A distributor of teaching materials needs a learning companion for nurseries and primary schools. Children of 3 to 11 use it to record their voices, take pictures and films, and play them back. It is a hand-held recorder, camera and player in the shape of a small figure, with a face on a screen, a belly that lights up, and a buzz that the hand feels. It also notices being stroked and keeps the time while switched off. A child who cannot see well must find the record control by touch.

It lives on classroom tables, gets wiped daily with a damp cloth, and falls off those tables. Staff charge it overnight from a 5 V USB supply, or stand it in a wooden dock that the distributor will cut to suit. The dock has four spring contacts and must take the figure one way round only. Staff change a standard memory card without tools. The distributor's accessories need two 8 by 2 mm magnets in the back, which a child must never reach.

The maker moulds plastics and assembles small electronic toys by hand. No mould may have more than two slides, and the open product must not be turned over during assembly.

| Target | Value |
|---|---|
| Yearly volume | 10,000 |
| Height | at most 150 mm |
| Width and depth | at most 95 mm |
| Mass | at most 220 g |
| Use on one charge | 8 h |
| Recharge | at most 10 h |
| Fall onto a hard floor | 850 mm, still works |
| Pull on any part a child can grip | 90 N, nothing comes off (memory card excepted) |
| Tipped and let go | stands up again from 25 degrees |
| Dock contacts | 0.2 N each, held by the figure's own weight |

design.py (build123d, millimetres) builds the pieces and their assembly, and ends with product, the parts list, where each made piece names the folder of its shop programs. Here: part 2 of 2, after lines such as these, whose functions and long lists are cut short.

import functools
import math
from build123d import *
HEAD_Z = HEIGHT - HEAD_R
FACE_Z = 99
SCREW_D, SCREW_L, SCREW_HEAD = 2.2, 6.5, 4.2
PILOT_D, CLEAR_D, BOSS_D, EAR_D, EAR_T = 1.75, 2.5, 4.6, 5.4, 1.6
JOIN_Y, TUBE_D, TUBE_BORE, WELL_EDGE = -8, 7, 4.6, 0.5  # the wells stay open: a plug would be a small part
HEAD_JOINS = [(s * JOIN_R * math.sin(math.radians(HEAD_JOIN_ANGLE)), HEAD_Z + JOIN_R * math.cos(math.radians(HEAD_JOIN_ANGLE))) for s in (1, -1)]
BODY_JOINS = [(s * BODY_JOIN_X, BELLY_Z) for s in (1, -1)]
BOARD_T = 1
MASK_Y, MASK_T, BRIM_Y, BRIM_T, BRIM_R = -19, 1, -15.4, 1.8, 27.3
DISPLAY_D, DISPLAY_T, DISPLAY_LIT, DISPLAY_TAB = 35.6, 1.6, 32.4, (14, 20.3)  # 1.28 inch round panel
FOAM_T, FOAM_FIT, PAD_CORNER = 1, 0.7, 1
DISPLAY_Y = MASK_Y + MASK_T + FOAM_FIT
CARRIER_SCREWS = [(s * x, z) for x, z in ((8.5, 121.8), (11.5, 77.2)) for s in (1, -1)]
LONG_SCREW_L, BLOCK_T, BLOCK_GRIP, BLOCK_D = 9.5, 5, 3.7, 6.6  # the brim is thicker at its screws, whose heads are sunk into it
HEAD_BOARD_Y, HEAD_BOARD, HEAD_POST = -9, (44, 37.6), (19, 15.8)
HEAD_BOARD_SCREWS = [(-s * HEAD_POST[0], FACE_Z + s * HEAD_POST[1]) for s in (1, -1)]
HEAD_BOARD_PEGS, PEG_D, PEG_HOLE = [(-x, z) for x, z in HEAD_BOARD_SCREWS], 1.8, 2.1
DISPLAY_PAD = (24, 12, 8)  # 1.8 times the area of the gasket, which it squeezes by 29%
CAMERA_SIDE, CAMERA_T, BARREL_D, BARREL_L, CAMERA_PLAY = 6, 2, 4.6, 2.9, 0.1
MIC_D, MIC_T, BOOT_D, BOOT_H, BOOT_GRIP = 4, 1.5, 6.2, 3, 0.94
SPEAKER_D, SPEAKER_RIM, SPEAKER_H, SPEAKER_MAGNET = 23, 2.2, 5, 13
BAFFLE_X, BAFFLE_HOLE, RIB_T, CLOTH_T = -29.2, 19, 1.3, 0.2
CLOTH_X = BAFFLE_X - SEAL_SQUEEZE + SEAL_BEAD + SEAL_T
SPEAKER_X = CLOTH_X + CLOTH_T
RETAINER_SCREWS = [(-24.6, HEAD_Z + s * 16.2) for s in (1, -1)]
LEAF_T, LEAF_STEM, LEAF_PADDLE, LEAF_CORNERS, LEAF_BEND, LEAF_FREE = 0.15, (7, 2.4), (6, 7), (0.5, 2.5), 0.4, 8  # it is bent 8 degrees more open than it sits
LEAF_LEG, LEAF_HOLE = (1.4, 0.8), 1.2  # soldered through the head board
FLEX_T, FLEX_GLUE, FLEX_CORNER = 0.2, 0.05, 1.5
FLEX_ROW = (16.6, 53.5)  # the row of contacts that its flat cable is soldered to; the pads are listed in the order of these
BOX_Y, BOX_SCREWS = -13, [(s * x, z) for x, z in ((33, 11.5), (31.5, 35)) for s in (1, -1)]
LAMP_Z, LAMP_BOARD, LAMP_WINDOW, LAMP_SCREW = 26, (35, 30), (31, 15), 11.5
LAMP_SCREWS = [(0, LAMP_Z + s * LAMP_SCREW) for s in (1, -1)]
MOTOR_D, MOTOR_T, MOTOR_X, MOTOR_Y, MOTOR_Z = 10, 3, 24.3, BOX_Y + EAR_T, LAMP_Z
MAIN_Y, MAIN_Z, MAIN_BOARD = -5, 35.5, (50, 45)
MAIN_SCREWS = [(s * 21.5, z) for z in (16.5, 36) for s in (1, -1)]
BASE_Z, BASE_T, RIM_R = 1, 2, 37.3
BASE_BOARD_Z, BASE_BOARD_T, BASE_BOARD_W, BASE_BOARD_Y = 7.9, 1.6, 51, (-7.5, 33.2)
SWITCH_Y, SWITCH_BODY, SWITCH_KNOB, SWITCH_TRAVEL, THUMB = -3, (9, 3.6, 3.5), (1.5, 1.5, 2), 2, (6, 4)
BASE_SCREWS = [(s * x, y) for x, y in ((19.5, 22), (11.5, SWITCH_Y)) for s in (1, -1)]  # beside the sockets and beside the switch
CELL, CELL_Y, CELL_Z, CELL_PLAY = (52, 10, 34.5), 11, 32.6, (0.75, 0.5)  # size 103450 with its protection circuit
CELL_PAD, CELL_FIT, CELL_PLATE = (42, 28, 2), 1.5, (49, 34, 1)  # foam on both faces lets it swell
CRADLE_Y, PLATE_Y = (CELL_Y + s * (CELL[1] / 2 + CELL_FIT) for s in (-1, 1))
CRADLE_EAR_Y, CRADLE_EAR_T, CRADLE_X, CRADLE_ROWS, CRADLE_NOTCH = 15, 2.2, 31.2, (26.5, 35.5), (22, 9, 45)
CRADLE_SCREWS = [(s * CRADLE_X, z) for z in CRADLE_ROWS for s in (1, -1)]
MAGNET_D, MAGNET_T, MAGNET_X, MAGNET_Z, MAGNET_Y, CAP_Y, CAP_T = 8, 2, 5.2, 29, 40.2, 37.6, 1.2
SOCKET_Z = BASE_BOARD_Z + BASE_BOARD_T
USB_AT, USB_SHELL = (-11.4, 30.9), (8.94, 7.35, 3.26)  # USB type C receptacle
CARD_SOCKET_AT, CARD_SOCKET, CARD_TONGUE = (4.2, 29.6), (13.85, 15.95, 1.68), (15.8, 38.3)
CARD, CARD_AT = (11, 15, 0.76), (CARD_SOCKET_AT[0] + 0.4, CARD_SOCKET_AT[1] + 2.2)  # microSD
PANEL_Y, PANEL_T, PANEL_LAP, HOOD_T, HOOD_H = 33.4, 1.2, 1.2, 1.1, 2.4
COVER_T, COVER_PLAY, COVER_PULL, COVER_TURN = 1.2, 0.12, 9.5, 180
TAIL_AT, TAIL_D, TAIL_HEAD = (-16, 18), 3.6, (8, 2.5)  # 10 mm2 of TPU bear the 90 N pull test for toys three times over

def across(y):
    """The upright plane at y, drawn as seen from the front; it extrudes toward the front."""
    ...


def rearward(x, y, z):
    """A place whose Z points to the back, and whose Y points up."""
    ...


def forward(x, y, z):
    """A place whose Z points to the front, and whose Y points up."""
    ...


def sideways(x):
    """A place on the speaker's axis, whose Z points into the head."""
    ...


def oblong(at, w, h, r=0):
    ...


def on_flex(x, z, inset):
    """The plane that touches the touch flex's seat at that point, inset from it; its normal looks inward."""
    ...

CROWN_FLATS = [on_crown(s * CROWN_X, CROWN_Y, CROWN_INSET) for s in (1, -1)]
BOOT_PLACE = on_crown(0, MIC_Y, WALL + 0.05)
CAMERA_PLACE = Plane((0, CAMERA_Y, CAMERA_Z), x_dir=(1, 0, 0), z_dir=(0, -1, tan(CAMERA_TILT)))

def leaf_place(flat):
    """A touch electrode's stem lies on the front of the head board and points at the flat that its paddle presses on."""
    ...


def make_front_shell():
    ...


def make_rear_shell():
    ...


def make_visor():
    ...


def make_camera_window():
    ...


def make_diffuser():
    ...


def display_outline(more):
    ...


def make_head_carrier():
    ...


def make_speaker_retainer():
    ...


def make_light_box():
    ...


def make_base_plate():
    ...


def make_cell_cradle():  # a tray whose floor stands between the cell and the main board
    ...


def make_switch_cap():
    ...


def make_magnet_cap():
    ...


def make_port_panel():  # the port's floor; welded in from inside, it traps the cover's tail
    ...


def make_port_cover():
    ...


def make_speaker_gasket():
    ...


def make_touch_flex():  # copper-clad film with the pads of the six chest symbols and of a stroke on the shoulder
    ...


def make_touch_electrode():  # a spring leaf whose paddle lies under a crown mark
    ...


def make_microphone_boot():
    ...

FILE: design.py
def disc(d, thickness, hole=0):
    with BuildPart() as piece:
        with BuildSketch():
            Circle(d / 2)
            if hole:
                Circle(hole / 2, mode=Mode.SUBTRACT)
        extrude(amount=thickness)
    return piece.part


def pad(w, h, thickness):
    with BuildPart() as piece:
        with BuildSketch():
            RectangleRounded(w, h, PAD_CORNER)
        extrude(amount=thickness)
    return piece.part


GASKET = (DISPLAY_D, DISPLAY_LIT + 0.2)
CLOTH_D = SPEAKER_D - 0.5


def make_display_gasket():
    return disc(GASKET[0], FOAM_T, GASKET[1])


def make_speaker_cloth():
    return disc(CLOTH_D, CLOTH_T)


def make_display_pad():
    return pad(*DISPLAY_PAD)


def make_cell_pad():
    return pad(*CELL_PAD)


def make_cell_plate():  # spreads the push of the rear shell's ribs over the pouch
    return pad(*CELL_PLATE)


# Boards: outlines and holes as seen from the side of their parts
MAIN_PLACE, HEAD_PLACE = rearward(0, MAIN_Y, MAIN_Z), rearward(0, HEAD_BOARD_Y, FACE_Z)
LAMP_PLACE, BASE_PLACE = forward(0, BOX_Y + EAR_T + BOARD_T, LAMP_Z), Plane.XY.offset(BASE_BOARD_Z)
BOARD_CORNER = 1
HEAD_EAR, HEAD_NOSE = (5.2, 11.2, 26.5), (25.5, 4)  # the ears carry the touch electrodes, and the nose the light sensor
BASE_CORNER, TONGUE_NOTCH = (18.5, 22), (10, 1.3)  # the notch lets a fingertip push the card home
MAIN_HOLES = [(-x, z - MAIN_Z) for x, z in MAIN_SCREWS]
HEAD_HOLES = [(-x, z - FACE_Z) for x, z in HEAD_BOARD_SCREWS]
HEAD_PEG_HOLES = [(-x, z - FACE_Z) for x, z in HEAD_BOARD_PEGS]
HEAD_LEAF_HOLES = [tuple(HEAD_PLACE.to_local_coords(leaf_place(flat).from_local_coords((-LEAF_BEND - LEAF_T / 2, 0))))[:2] for flat in CROWN_FLATS]
LAMP_HOLES = [(x, z - LAMP_Z) for x, z in LAMP_SCREWS]

# Where the sockets stand on each board, and how high their mouths lie above it
MAIN_SOCKETS = {"neck": (0, 17.4), "base": (-12, -17.4), "speaker": (19, 18), "chest": (-17, 17.4), "motor": (-21.6, -9.5), "lamps": (21.6, -9.5)}
HEAD_SOCKETS = {"neck": (0, 1.5), "display": (0, -10.2), "camera": (0, 10.2), "microphone": (12.8, 14.2)}
BASE_SOCKETS = {"main": (-MAIN_SOCKETS["base"][0], 12.5), "cell": (-19.5, 0.5)}
LAMP_SOCKET = (-13.5, 0)
FLAT_MOUTH, FLAT_H, FLAT_PITCH, FLAT_STIFF = 4.4, 1, 0.5, 3.5  # a flat cable's stiffener stands 3.5 out of its socket
PLUG_H, SIDE_MOUTH, SIDE_H = 4.3, 2.6, 1.5
MOTOR_MOUTH, MOTOR_MOUTH_H, MOTOR_PITCH = 2.3, 0.7, 1.2  # JST ACH, where the lamps have JST SH: neither plug fits the other's socket


def bare_board(outline, screws, others=(), thickness=BOARD_T):
    with BuildPart() as board:
        with BuildSketch():
            add(outline)
            for places, d in ((screws, CLEAR_D), *others):
                with Locations(*places):
                    Circle(d / 2, mode=Mode.SUBTRACT)
        extrude(amount=thickness)
    return board.part


def routed(corners, radius):
    with BuildSketch() as sketch:
        Polygon(*corners, align=None)
        fillet(sketch.vertices(), radius)
    return sketch.face()


def make_main_board():
    return bare_board(oblong((0, 0), *MAIN_BOARD, 2 * BOARD_CORNER)(0), MAIN_HOLES)


def make_head_board():
    x, y, (inner, outer, top), (tip, half) = HEAD_BOARD[0] / 2, HEAD_BOARD[1] / 2, HEAD_EAR, HEAD_NOSE
    right = [(x, -y), (x, y), (outer, y), (outer, top), (inner, top), (inner, y)]
    left = [(-a, b) for a, b in right[:0:-1]] + [(-x, 2 * half), (-tip, half), (-tip, -half), (-x, -2 * half), (-x, -y)]
    return bare_board(routed(right + left, BOARD_CORNER), HEAD_HOLES, [(HEAD_PEG_HOLES, PEG_HOLE), (HEAD_LEAF_HOLES, LEAF_HOLE)])


def make_light_board():
    return bare_board(oblong((0, 0), *LAMP_BOARD, 2 * BOARD_CORNER)(0), LAMP_HOLES)


def make_base_board():
    (front, back), (width, end) = BASE_BOARD_Y, CARD_TONGUE
    side = [(BASE_BOARD_W / 2, front), (BASE_BOARD_W / 2, BASE_CORNER[1]), (BASE_CORNER[0], back)]
    tongue = [(width / 2, back), (width / 2, end), (TONGUE_NOTCH[0] / 2, end), (TONGUE_NOTCH[0] / 2 - 1, end - TONGUE_NOTCH[1])]
    tongue = [(CARD_SOCKET_AT[0] + s * x, y) for s in (1, -1) for x, y in tongue[::s]]
    return bare_board(routed(side + tongue + [(-x, y) for x, y in side[::-1]], BOARD_CORNER / 2), BASE_SCREWS, thickness=BASE_BOARD_T)


# Bought parts: their outer shapes, without pins, contacts and springs
def make_screw(length=SCREW_L):
    with BuildPart() as screw:
        with BuildSketch(Plane.XZ):
            r, head = SCREW_D / 2, SCREW_HEAD / 2
            Polygon((0, -length), (0.2, -length), (r, 1.75 - length), (r, 0), (head, 0), (head, 1.05), (1.4, 1.8), (0, 1.8), align=None)
        revolve(axis=Axis.Z)
        with BuildSketch(Plane.XY.offset(1.8)):
            Rectangle(2, 0.5)
            Rectangle(0.5, 2)
        extrude(amount=-1, mode=Mode.SUBTRACT)
    return screw.part


def make_long_screw():
    return make_screw(LONG_SCREW_L)


def make_magnet():
    with BuildPart() as magnet:
        add(disc(MAGNET_D, MAGNET_T))
        chamfer(magnet.edges().filter_by(GeomType.CIRCLE), 0.15)
    return magnet.part


def make_display():
    with BuildPart() as display:
        with BuildSketch():
            add(display_outline(0)(0))
        extrude(amount=-DISPLAY_T)
    return display.part


def make_camera():
    with BuildPart() as camera:
        Box(CAMERA_SIDE, CAMERA_SIDE, CAMERA_T, align=(Align.CENTER, Align.CENTER, Align.MAX))
        Cylinder(BARREL_D / 2, BARREL_L, align=(Align.CENTER, Align.CENTER, Align.MIN))
        chamfer(camera.edges().sort_by(Axis.Z)[-1], 0.3)
        with Locations((0, 0, BARREL_L)):
            CounterSinkHole(0.6, 1.4, 0.5, 130)
    return camera.part


def make_microphone():
    return disc(MIC_D, MIC_T)


def make_speaker():
    with BuildPart() as speaker:
        with BuildSketch(Plane.XZ):
            r, m = SPEAKER_D / 2, SPEAKER_MAGNET / 2
            Polygon((0, 0.6), (m - 2, 1.4), (r - 3, 0.6), (r - 3, 0), (r, 0), (r, SPEAKER_RIM), (m + 1.5, SPEAKER_RIM), (m, SPEAKER_RIM + 1), (m, SPEAKER_H), (0, SPEAKER_H), align=None)
        revolve(axis=Axis.Z)
    return speaker.part


def make_cell():
    with BuildPart() as cell:
        Box(*CELL)
        fillet(cell.edges().filter_by(Axis.X), 1.5)
        with Locations((-CELL[0] / 2, CELL[1] / 2, 0)):  # the step of the pouch's seal, which holds the protection circuit
            Box(6, 6, CELL[2], mode=Mode.SUBTRACT)
    return cell.part


def make_motor_case():
    with BuildPart() as case:
        with BuildSketch(Plane.XZ):
            Rectangle(MOTOR_D / 2, MOTOR_T, align=Align.MIN)
            with Locations((0.4, 0.9)):
                Rectangle(MOTOR_D / 2 - 0.7, MOTOR_T - 1.2, align=Align.MIN, mode=Mode.SUBTRACT)
        revolve(axis=Axis.Z)
    return case.part


def make_motor_rotor():
    with BuildPart() as rotor:
        with BuildSketch(Plane.XY.offset(0.95)):
            Circle(MOTOR_D / 2 - 0.6)
            split(bisect_by=Plane.XZ)
            Circle(1.2)
            Circle(0.42, mode=Mode.SUBTRACT)
        extrude(amount=MOTOR_T - 1.3)
    return rotor.part


def make_switch_body():
    with BuildPart() as body:
        Box(*SWITCH_BODY, align=(Align.CENTER, Align.CENTER, Align.MAX))
        with Locations((0, 0, -SWITCH_BODY[2])):
            Box(SWITCH_KNOB[0] + SWITCH_TRAVEL, SWITCH_KNOB[1] + 0.1, 1, mode=Mode.SUBTRACT)
        with Locations((0, 0, 1.3 - SWITCH_BODY[2])):
            Box(4 + SWITCH_TRAVEL, 2.7, 1.6, mode=Mode.SUBTRACT)
    return body.part


def make_switch_slider():
    with BuildPart() as slider:
        with Locations((0, 0, 1.3 - SWITCH_BODY[2])):
            Box(4, 2.6, 1.5)
            Box(*SWITCH_KNOB[:2], SWITCH_KNOB[2] + 1.3, align=(Align.CENTER, Align.CENTER, Align.MAX))
    return slider.part


def make_usb_socket():
    w, length, h = USB_SHELL
    with BuildPart() as socket:
        with BuildSketch(across(length / 2)), Locations((0, h / 2)):
            RectangleRounded(w, h, 1.3)
        extrude(amount=length)
        with BuildSketch(across(length / 2)), Locations((0, h / 2)):
            SlotOverall(8.34, 2.56)
            Rectangle(6.7, 0.7, mode=Mode.SUBTRACT)
        extrude(amount=6.2, mode=Mode.SUBTRACT)
    return socket.part


def make_card_socket():
    with BuildPart() as socket:
        Box(*CARD_SOCKET, align=(Align.CENTER, Align.CENTER, Align.MIN))
        with Locations((CARD_AT[0] - CARD_SOCKET_AT[0], CARD_AT[1] - CARD_SOCKET_AT[1], 0.65)):
            Box(CARD[0] + 0.1, CARD[1], CARD[2] + 0.06, align=(Align.CENTER, Align.CENTER, Align.MIN), mode=Mode.SUBTRACT)
    return socket.part


def make_memory_card():
    w, length = CARD[0] / 2, CARD[1] / 2
    with BuildPart() as card:
        with BuildSketch():
            Polygon((-w, -length), (w - 1.3, -length), (w - 1.3, -2.4), (w, -1.1), (w, length), (-w, length), align=None)
        extrude(amount=CARD[2])
        with Locations((0, length - 0.5, CARD[2])):
            Box(CARD[0], 1, 0.48)
    return card.part


def cable(d, finish, points):
    """A cable through points, which leaves each one midway between the directions of the pieces before and after it."""
    points = [Vector(p) for p in points]
    ways = [((b - p).normalized() if b != p else Vector()) + ((p - a).normalized() if a != p else Vector()) for a, p, b in zip([points[0], *points], points, [*points[1:], points[-1]])]
    return {"d": d, "finish": finish, "through": [["body", [round(v, 2) for v in p], [round(v, 3) for v in w.normalized()]] for p, w in zip(points, ways)]}


def leads(d, colours, step, points):
    """Wires that run side by side, a step apart."""
    return [cable(d, f"{colour} plastic", [Vector(p) + Vector(step) * (k - (len(colours) - 1) / 2) for p in points]) for k, colour in enumerate(colours)]


def ribbon(ways, d, colour, points, steps=()):
    """A flat cable of thickness d, as its conductors side by side and without the film between them"""
    steps = [*steps, *[(FLAT_PITCH, 0, 0)] * len(points)]
    return [cable(d, f"{colour} plastic", [Vector(p) + Vector(step) * (k - (ways - 1) / 2) for p, step in zip(points, steps)]) for k in range(ways)]


def flat_end(place, at, facing, thickness=BOARD_T):
    """The straight end of a flat cable, from its stiffener's edge to the mouth of a socket that faces up (1) or down (-1) its board."""
    return [place.from_local_coords((at[0], at[1] + facing * along, thickness + FLAT_H)) for along in (FLAT_MOUTH + FLAT_STIFF, FLAT_MOUTH)]


def plug_end(place, at, thickness=BOARD_T):
    """The straight end of a lead, down into an upright socket."""
    return [place.from_local_coords((*at, thickness + PLUG_H + height)) for height in (3, 0)]


def side_end(at, mouth=SIDE_MOUTH, height=SIDE_H):
    """The straight end of a lead, into a socket at the main board's left or right edge."""
    return [MAIN_PLACE.from_local_coords((at[0] + math.copysign(along, at[0]), at[1], BOARD_T + height)) for along in (mouth + 3, mouth)]


def harness():
    x, pair = BASE_SOCKETS["main"][0], ("red", "black")
    row, narrow = on_flex(*FLEX_ROW, FLEX_GLUE + FLEX_T + 0.15), (FLAT_PITCH / 2, 0, 0)
    lamps = LAMP_PLACE.from_local_coords((LAMP_SOCKET[0] - SIDE_MOUTH, LAMP_SOCKET[1], -SIDE_H))
    return [
        # Stock flat cables, 50 long: through the neck, and from the base in a loop that is pushed down into the main board from the open back
        *ribbon(34, 0.3, "white", [*flat_end(MAIN_PLACE, MAIN_SOCKETS["neck"], 1)[::-1], (0, 0.5, 67), (0, 4, 75), (0, 0.5, 84), (0, -5, 89.8), *flat_end(HEAD_PLACE, HEAD_SOCKETS["neck"], -1)]),
        *ribbon(14, 0.3, "white", [*flat_end(BASE_PLACE, BASE_SOCKETS["main"], -1, BASE_BOARD_T)[::-1], (x, 2.2, 11.5), (x, 1.3, 14), (x, 1.3, 24), (x, 1.3, 32.5), (x, -0.85, 34.7), (x, -3, 32.5),
                                   *flat_end(MAIN_PLACE, MAIN_SOCKETS["base"], 1)]),
        # The touch flex's cable is soldered to it by hot bar, with tin-bismuth, whose 138 C the PET film bears
        *ribbon(8, 0.3, "white", [row.from_local_coords((0, 1)), row.from_local_coords((0, -1)), (15.9, -20, 57), (15.6, -14, 62), (16.3, -8.5, 64.8), (17, -4.4, 64.2),
                                  *flat_end(MAIN_PLACE, MAIN_SOCKETS["chest"], 1)], [row.x_dir * FLAT_PITCH] * 3),
        # The tails of display and camera come round the head board's edges to sockets on its open face
        *ribbon(12, 0.2, "orange", [(0, DISPLAY_Y + DISPLAY_T, 79.5), (0, -13, 79.2), (0, -9.5, 78.3), (0, -7.5, 79), *flat_end(HEAD_PLACE, HEAD_SOCKETS["display"], -1)]),
        *ribbon(24, 0.2, "orange", [CAMERA_PLACE.from_local_coords((0, 0.4 - CAMERA_SIDE / 2, -CAMERA_T - 0.1)), (0, -9.3, 121.4), (0, -7.4, 120.2), *flat_end(HEAD_PLACE, HEAD_SOCKETS["camera"], 1)], [narrow] * 3),
        *leads(0.5, pair, (1, 0, 0), [BOOT_PLACE.offset(BOOT_H).origin, (-1.5, -2, 124.5), (-9, 1.5, 117), *plug_end(HEAD_PLACE, HEAD_SOCKETS["microphone"])]),
        *leads(0.6, pair, (0, 0, 1), [lamps, (-24, lamps.Y, LAMP_Z), (-28.5, -8, LAMP_Z), (-29.8, -4.6, LAMP_Z), *side_end(MAIN_SOCKETS["lamps"])]),
        *leads(0.6, pair, (0, 0, MOTOR_PITCH), [(MOTOR_X + MOTOR_D / 2, -10, MOTOR_Z), (32, -9.4, MOTOR_Z), (33.4, -6.4, MOTOR_Z), (31, -3.6, MOTOR_Z),
                                                *side_end(MAIN_SOCKETS["motor"], MOTOR_MOUTH, MOTOR_MOUTH_H)]),
        # Only speaker and cell are in the rear shell. Their leads and sockets are all on the left, and reach with 20 to spare while that shell lies open on that side.
        *leads(0.8, pair, (0, 0, 1.25), [(SPEAKER_X + SPEAKER_RIM + 1, 0, HEAD_Z - 7.6), (-19.5, 1, 89), (-14, 8, 92), (-9, 17, 98), (-7, 22, 91), (-10, 15, 81), (-14, 9, 70), (-17.5, 6.5, 59),
                                         *plug_end(MAIN_PLACE, MAIN_SOCKETS["speaker"])]),
        *leads(0.8, (*pair, "white"), (1.25, 0, 0), [(-24, 11.5, CELL_Z + CELL[2] / 2), (-23, 11.7, 54), (-17, 13, 59), (-9, 14, 64), (-5, 10.5, 67), (-6, 5.5, 62), (-9, 1.8, 53), (-13, 1.5, 36), (-18.5, 0.8, 22),
                                                     *plug_end(BASE_PLACE, BASE_SOCKETS["cell"], BASE_BOARD_T)]),
    ]


def copies(piece, first, last):
    return [f"{piece}-{k}" for k in range(first, last + 1)]


def put(names, way=(0, 1, 0), travel=50):
    return {"put": [names] if isinstance(names, str) else names, "from": list(way), "travel": travel}


if __name__ == "__main__":
    screw, long_screw, magnet, electrode, cell_pad = make_screw(), make_long_screw(), make_magnet(), make_touch_electrode(), make_cell_pad()
    motor_place = rearward(MOTOR_X, MOTOR_Y, MOTOR_Z).location
    assembly = Compound(children=[
        Location() * make_front_shell(),  # Front shell-1
        Location() * make_rear_shell(),  # Rear shell-1
        Location() * make_base_plate(),  # Base plate-1
        Location() * make_visor(),  # Visor-1
        Location() * make_camera_window(),  # Camera window-1
        Location() * make_diffuser(),  # Belly diffuser-1
        Location() * make_head_carrier(),  # Head carrier-1
        Location() * make_light_box(),  # Light box-1
        Location() * make_cell_cradle(),  # Cell cradle-1
        Location() * make_speaker_retainer(),  # Speaker retainer-1
        Location() * make_port_panel(),  # Port panel-1

        Location() * make_port_cover(),  # Port cover-1
        rearward(0, CAP_Y, MAGNET_Z).location * make_magnet_cap(),  # Magnet cap-1
        Pos(SWITCH_TRAVEL / 2, SWITCH_Y, BASE_Z + BASE_T) * make_switch_cap(),  # Switch cap-1
        BOOT_PLACE.location * make_microphone_boot(),  # Microphone boot-1
        rearward(0, MASK_Y + MASK_T, FACE_Z).location * make_display_gasket(),  # Display gasket-1
        forward(0, HEAD_BOARD_Y, FACE_Z).location * make_display_pad(),  # Display pad-1
        sideways(CLOTH_X).location * make_speaker_cloth(),  # Speaker cloth-1
        sideways(CLOTH_X).location * make_speaker_gasket(),  # Speaker gasket-1
        rearward(0, CRADLE_Y, CELL_Z).location * cell_pad,  # Cell pad-1
        forward(0, PLATE_Y, CELL_Z).location * cell_pad,  # Cell pad-2
        rearward(0, PLATE_Y, CELL_Z).location * make_cell_plate(),  # Cell plate-1
        Location() * make_touch_flex(),  # Touch flex-1
        *[leaf_place(flat).location * electrode for flat in CROWN_FLATS],  # Touch electrode
        MAIN_PLACE.location * make_main_board(),  # Main board-1
        HEAD_PLACE.location * make_head_board(),  # Head board-1
        LAMP_PLACE.location * make_light_board(),  # Light board-1
        BASE_PLACE.location * make_base_board(),  # Base board-1
        forward(0, DISPLAY_Y, FACE_Z).location * make_display(),  # Display-1
        CAMERA_PLACE.location * make_camera(),  # Camera-1
        BOOT_PLACE.offset(BOOT_H - MIC_T).location * make_microphone(),  # Microphone-1
        sideways(SPEAKER_X).location * make_speaker(),  # Speaker-1
        Pos(0, CELL_Y, CELL_Z) * make_cell(),  # Cell-1
        motor_place * make_motor_case(),  # Vibration motor-1
        motor_place * make_motor_rotor(),  # Vibration rotor-1
        Pos(0, SWITCH_Y, BASE_BOARD_Z) * make_switch_body(),  # Power switch-1
        Pos(SWITCH_TRAVEL / 2, SWITCH_Y, BASE_BOARD_Z) * make_switch_slider(),  # Power switch slider-1
        Pos(*USB_AT, SOCKET_Z) * make_usb_socket(),  # USB socket-1
        Pos(*CARD_SOCKET_AT, SOCKET_Z) * make_card_socket(),  # Card socket-1
        Pos(*CARD_AT, SOCKET_Z + 0.67) * make_memory_card(),  # Memory card-1
        *[forward(s * MAGNET_X, MAGNET_Y, MAGNET_Z).location * magnet for s in (1, -1)],  # Magnet
        *[rearward(x, JOIN_Y + EAR_T, z).location * screw for x, z in HEAD_JOINS + BODY_JOINS],  # Screw
        *[forward(x, CRADLE_EAR_Y - CRADLE_EAR_T, z).location * screw for x, z in CRADLE_SCREWS],  # Screw
        *[rearward(x, HEAD_BOARD_Y + BOARD_T, z).location * screw for x, z in HEAD_BOARD_SCREWS],  # Screw
        *[forward(x, -EAR_T, z).location * screw for x, z in RETAINER_SCREWS],  # Screw
        *[rearward(x, BOX_Y + EAR_T, z).location * screw for x, z in BOX_SCREWS],  # Screw
        *[rearward(x, BOX_Y + EAR_T + BOARD_T, z).location * screw for x, z in LAMP_SCREWS],  # Screw
        *[rearward(x, MAIN_Y + BOARD_T, z).location * screw for x, z in MAIN_SCREWS],  # Screw
        *[Pos(x, y, SOCKET_Z) * screw for x, y in BASE_SCREWS],  # Screw
        *[rearward(x, BRIM_Y + BLOCK_GRIP, z).location * long_screw for x, z in CARRIER_SCREWS],  # Long screw
    ])

    GREY, FRONT, UP, DOWN, LEFT = "#d3d2cc plastic", (0, -1, 0), (0, 0, 1), (0, 0, -1), (-1, 0, 0)
    MOTOR, SWITCH = "coin vibration motor 10 x 3, 3 V 80 mA, 12000 rpm", "slide switch DPDT JS202011JCQN, 6 V 0.3 A a pole"
    cover_open = {"cover.slide": COVER_PULL, "cover.turn": -COVER_TURN}
    product = {
        "name": "Kitt learning companion robot (children's hand-held toy)",
        "yearly": 10000,
        "pieces": {
            "Front shell": {"folder": "front_shell", "material": "ABS", "finish": GREY},  # with an antimicrobial additive
            "Rear shell": {"folder": "rear_shell", "material": "ABS", "finish": GREY},
            "Base plate": {"folder": "base_plate", "material": "ABS", "finish": GREY},
            "Visor": {"folder": "visor", "material": "PC", "finish": "#17161b plastic"},
            "Camera window": {"folder": "camera_window", "material": "PC", "finish": "#17161b plastic"},
            "Belly diffuser": {"folder": "belly_diffuser", "material": "PC", "finish": "#b4ebf1 plastic"},
            "Head carrier": {"folder": "head_carrier", "material": "ABS", "finish": "black plastic"},
            "Light box": {"folder": "light_box", "material": "ABS", "finish": "white plastic"},
            "Cell cradle": {"folder": "cell_cradle", "material": "ABS", "finish": "black plastic"},
            "Speaker retainer": {"folder": "speaker_retainer", "material": "ABS", "finish": "black plastic"},
            "Port panel": {"folder": "port_panel", "material": "ABS", "finish": GREY},
            "Port cover": {"folder": "port_cover", "material": "TPU", "finish": GREY},
            "Magnet cap": {"folder": "magnet_cap", "material": "ABS", "finish": GREY},
            "Switch cap": {"folder": "switch_cap", "material": "ABS", "finish": "#4aa5b2 plastic"},
            "Microphone boot": {"folder": "microphone_boot", "material": "rubber EPDM", "finish": "black rubber"},
            "Display gasket": {"folder": "display_gasket", "material": "foam", "finish": "black rubber"},
            "Display pad": {"folder": "display_pad", "material": "foam", "finish": "dark grey rubber"},
            "Speaker cloth": {"folder": "speaker_cloth", "material": "fabric", "finish": "black rubber"},
            "Speaker gasket": {"folder": "speaker_gasket", "material": "rubber EPDM", "finish": "black rubber"},
            "Cell pad": {"folder": "cell_pad", "material": "foam", "finish": "dark grey rubber"},
            "Cell plate": {"folder": "cell_plate", "material": "PC", "finish": "black plastic"},
            "Touch flex": {"folder": "touch_flex", "material": "PET", "finish": "#c98a3c plastic", "flexible": True},
            "Touch electrode": {"folder": "touch_electrode", "material": "phosphor bronze", "finish": "tin", "flexible": True},
            "Main board": {"folder": "main_board", "material": "FR4", "finish": "#1c6b3a plastic"},
            "Head board": {"folder": "head_board", "material": "FR4", "finish": "#1c6b3a plastic"},
            "Light board": {"folder": "light_board", "material": "FR4", "finish": "white plastic"},
            "Base board": {"folder": "base_board", "material": "FR4", "finish": "#1c6b3a plastic"},
            "Display": {"bought": "round TFT display 1.28 inch 240 x 240, GC9A01, 12-way tail", "material": "glass", "finish": "#0b0b0e plastic", "grams": 4},
            "Camera": {"bought": "fixed-focus CMOS camera module 6 x 6 x 5, 24-way tail", "material": "PC", "finish": "black plastic", "grams": 0.4},
            "Microphone": {"bought": "electret microphone 4 x 1.5 with leads and plug", "material": "aluminium 5052-H32", "finish": "aluminium", "grams": 0.2},
            "Speaker": {"bought": "speaker 23 x 5, 8 ohm 1 W, with leads and plug", "material": "steel DC01", "finish": "zinc steel", "grams": 4.5},
            "Cell": {"bought": "lithium-polymer cell 103450, pack 52 x 34.5 x 10, 3.7 V 1.8 Ah, with protection circuit, thermistor and plug", "finish": "aluminium", "grams": 35},
            "Vibration motor": {"bought": MOTOR, "material": "steel DC01", "finish": "zinc steel", "grams": 0.6},
            "Vibration rotor": {"bought": MOTOR, "material": "brass C360", "finish": "brass", "grams": 0.4},
            "Power switch": {"bought": SWITCH, "finish": "zinc steel", "grams": 0.3},
            "Power switch slider": {"bought": SWITCH, "finish": "black plastic", "grams": 0.05},
            "USB socket": {"bought": "USB type C receptacle USB4105, 16 pins", "material": "stainless steel 304", "finish": "stainless steel", "grams": 0.6},
            "Card socket": {"bought": "microSD push-push socket DM3AT", "material": "stainless steel 304", "finish": "stainless steel", "grams": 0.5},
            "Memory card": {"bought": "microSD card 8 GB", "finish": "black plastic", "grams": 0.25},
            "Magnet": {"bought": "MAGNET 8x2"},
            "Screw": {"bought": "TAPPING 2.2x6.5"},
            "Long screw": {"bought": "TAPPING 2.2x9.5"},
        },
        "bodies": {"body": ["Front shell-1"], "rotor": ["Vibration rotor-1"], "slider": ["Power switch slider-1", "Switch cap-1"], "cover": ["Port cover-1"], "card": ["Memory card-1"]},
        "joins": [  # "glue" is an adhesive on the panes, camera, boot and motor, and the piece's own sticky film on foams, flex and cloth
            *[[name, "Front shell-1", "glue"] for name in ("Visor-1", "Camera window-1", "Belly diffuser-1", "Touch flex-1", "Microphone boot-1")],
            *[[name, "Head board-1", "solder"] for name in copies("Touch electrode", 1, 2)],
            ["Display gasket-1", "Head carrier-1", "glue"], ["Display-1", "Display gasket-1", "glue"],
            ["Display pad-1", "Head board-1", "glue"], ["Camera-1", "Head carrier-1", "glue"],
            ["Microphone-1", "Microphone boot-1", "press"], ["Vibration motor-1", "Light box-1", "glue"],
            ["Speaker cloth-1", "Speaker-1", "glue"], ["Speaker gasket-1", "Speaker-1", "press"],
            ["Cell pad-1", "Cell cradle-1", "glue"], ["Cell-1", "Cell pad-1", "glue"], ["Cell pad-2", "Cell-1", "glue"], ["Cell plate-1", "Cell pad-2", "glue"],
            *[[name, "Base board-1", "solder"] for name in ("Power switch-1", "USB socket-1", "Card socket-1")],
            *[[name, "Rear shell-1", "weld"] for name in ("Magnet cap-1", "Port panel-1")],  # by ultrasound; the ridge that melts away isn't drawn
        ],
        "joints": [
            {"name": "vibration", "type": "hinge", "on": "body", "moves": "rotor", "at": [MOTOR_X, MOTOR_Y + MOTOR_T / 2, MOTOR_Z], "axis": [0, 1, 0]},
            {"name": "power", "type": "slide", "on": "body", "moves": "slider", "at": [SWITCH_TRAVEL / 2, SWITCH_Y, BASE_BOARD_Z - 2.2], "axis": [1, 0, 0], "range": [-SWITCH_TRAVEL, 0]},
            # The cover holds by three catches and hangs on the head of its tail; the soft tail also bends, where this joint only slides and turns
            {"name": "cover", "type": "turn-slide", "on": "body", "moves": "cover", "at": [TAIL_AT[0], PANEL_Y + PANEL_T / 2, TAIL_AT[1]], "axis": [0, 1, 0],
             "range": {"slide": [0, COVER_PULL], "turn": [-COVER_TURN, 0]}, "after": {"cover.slide": COVER_PULL}, "holds_by": ["Port cover-1", "Rear shell-1"]},
            # The socket lets the card go after a push of 0.8 inward, which the range leaves out
            {"name": "card", "type": "slide", "on": "body", "moves": "card", "at": [*CARD_AT, SOCKET_Z + 1], "axis": [0, 1, 0], "range": [0, 18], "comes_out": True, "after": cover_open},
        ],
        "stops": [{"joint": "power", "at": at, "between": ["Power switch slider-1", "Power switch-1"]} for at in (-SWITCH_TRAVEL, 0)],
        "drives": [{"joint": "vibration", "by": ["Vibration motor-1", "Vibration rotor-1"], "rated": 0.00004, "peak": 0.00006, "speed": 72000}],
        # Supply rails
        #   VBUS  5 V, 0.45 A on average and 1.2 A at peak, from the USB socket or the dock pads (base board): the charger, 0.28 A, and VSYS through a diode
        #   VBAT  3.7 V, the cell behind a 1.1 A fuse: it feeds VSYS through the load switch, and a second MOSFET parts it from VSYS while VBUS is there
        #   VCLOCK  VBAT through 1k, 0.5 uA, over one way of the 14-way flat cable, wherever the switch stands: the alarm's clock on the main board
        #   VSYS  3.4 to 4.7 V, 0.17 A on average and 0.95 A at peak, over three ways of the 14-way flat cable: amplifier, lamps, 3.3 V regulator
        #   +3V3  0.3 A, regulator on the main board: processor, flash, sensors, motor; over the flat cables to the card and the head board
        #   +2V8 and +1V5, 40 mA, regulators on the head board: camera
        #   +3V0  10 mA, a third regulator there: the codec's analogue side and the microphone
        # Loads and sensors
        #   power switch, under 0.1 mA: the gate of the load switch on the base board
        #   vibration motor, 80 mA: MOSFET and flyback diode on the main board, pair from the light box with a JST ACH plug
        #   speaker, 0.55 A at peak: class-D amplifier on the main board, pair through the neck
        #   lamps, 60 mA, 0.15 A while charging: MOSFET on the main board, pair to the light board with JST SH plugs
        #   display, camera, microphone with its codec, light sensor, crown electrodes: head board, 34-way flat cable through the neck
        #   six chest keys and the stroke pad: touch controller on the main board, 8-way flat cable from the touch flex
        # The leads' plugs, and the dab of glue that holds each lead where it leaves its part, aren't drawn
        "cables": harness(),
        # Cables have no steps here. Each is plugged from the open back once its board is in, and those of speaker and cell last,
        # while the rear shell lies to the left of the front one. The card goes in for the factory's test
        "order": [
            {"put": ["Front shell-1"]},
            put(["Visor-1", "Camera window-1", "Touch flex-1"]), put("Belly diffuser-1"),
            {"group": "face", "steps": [{"put": ["Head carrier-1"]}, put("Display gasket-1"), put("Display-1"), put("Camera-1")]},
            put("@face"), put(copies("Long screw", 1, 4)),
            {"group": "head electronics", "steps": [{"put": ["Head board-1"]}, put([*copies("Touch electrode", 1, 2), "Display pad-1"], FRONT)]},
            put("@head electronics"), put(copies("Screw", 9, 10)),
            {"group": "microphone", "steps": [{"put": ["Microphone boot-1"]}, put("Microphone-1", BOOT_PLACE.z_dir, 10)]},
            {"put": ["@microphone"], "path": [[0, 0, -4], [0, 30, 0]]},
            {"group": "lamp", "steps": [{"put": ["Light box-1"]}, put("Light board-1"), put(copies("Screw", 17, 18)), put(["Vibration motor-1", "Vibration rotor-1"])]},
            put("@lamp"), put(copies("Screw", 13, 16)), put("Main board-1"), put(copies("Screw", 19, 22)),
            {"group": "base electronics", "steps": [{"put": ["Base board-1"]}, put(["USB socket-1", "Card socket-1"], UP), put(["Power switch-1", "Power switch slider-1"], DOWN)]},
            {"group": "base", "steps": [{"put": ["Base plate-1"]}, put("Switch cap-1", UP), put("@base electronics", UP), put(copies("Screw", 23, 26), UP), put("Memory card-1", travel=30)]},
            put("@base", travel=80),
            {"group": "port", "steps": [{"put": ["Port panel-1"]}, {"put": ["Port cover-1"], "path": [[0, COVER_PULL, 0], [-45, 0, 0]]}]},  # the tail slides into the panel's notch
            {"group": "speaker", "steps": [{"put": ["Speaker-1"]}, put("Speaker cloth-1", LEFT), put("Speaker gasket-1", LEFT)]},
            {"group": "cell", "steps": [{"put": ["Cell cradle-1"]}, put("Cell pad-1"), put("Cell-1"), put("Cell pad-2"), put("Cell plate-1")]},
            {"group": "back", "steps": [{"put": ["Rear shell-1"]}, put(copies("Magnet", 1, 2), FRONT), put("Magnet cap-1", FRONT), put("@port", FRONT),
                                        put("@speaker", FRONT), put("Speaker retainer-1", FRONT), put(copies("Screw", 11, 12), FRONT),
                                        put("@cell", FRONT), put(copies("Screw", 5, 8), FRONT)]},
            put("@back", travel=60), put(copies("Screw", 1, 4), travel=60),
        ],
        "show": [
            {"move": {"power": -SWITCH_TRAVEL}, "seconds": 0.3}, {"move": {"cover.slide": COVER_PULL}, "seconds": 0.4}, {"move": {"cover.turn": -COVER_TURN}, "seconds": 0.5},
            {"move": {"card": 18}, "seconds": 0.5}, {"move": {"card": 0}, "seconds": 0.5},
            {"move": {"cover.turn": 0}, "seconds": 0.5}, {"move": {"cover.slide": 0}, "seconds": 0.4},
            {"move": {"power": 0}, "seconds": 0.3}, {"light": True, "seconds": 1}, {"move": {"vibration": 3600}, "seconds": 1.8, "steady": True},
        ],
        "spec": {"size": [80, None, 135], "grams": 185, "volts": 3.7, "watts": 0.7, "run_hours": 8, "use": "toy, held", "drop_mm": 850},
    }
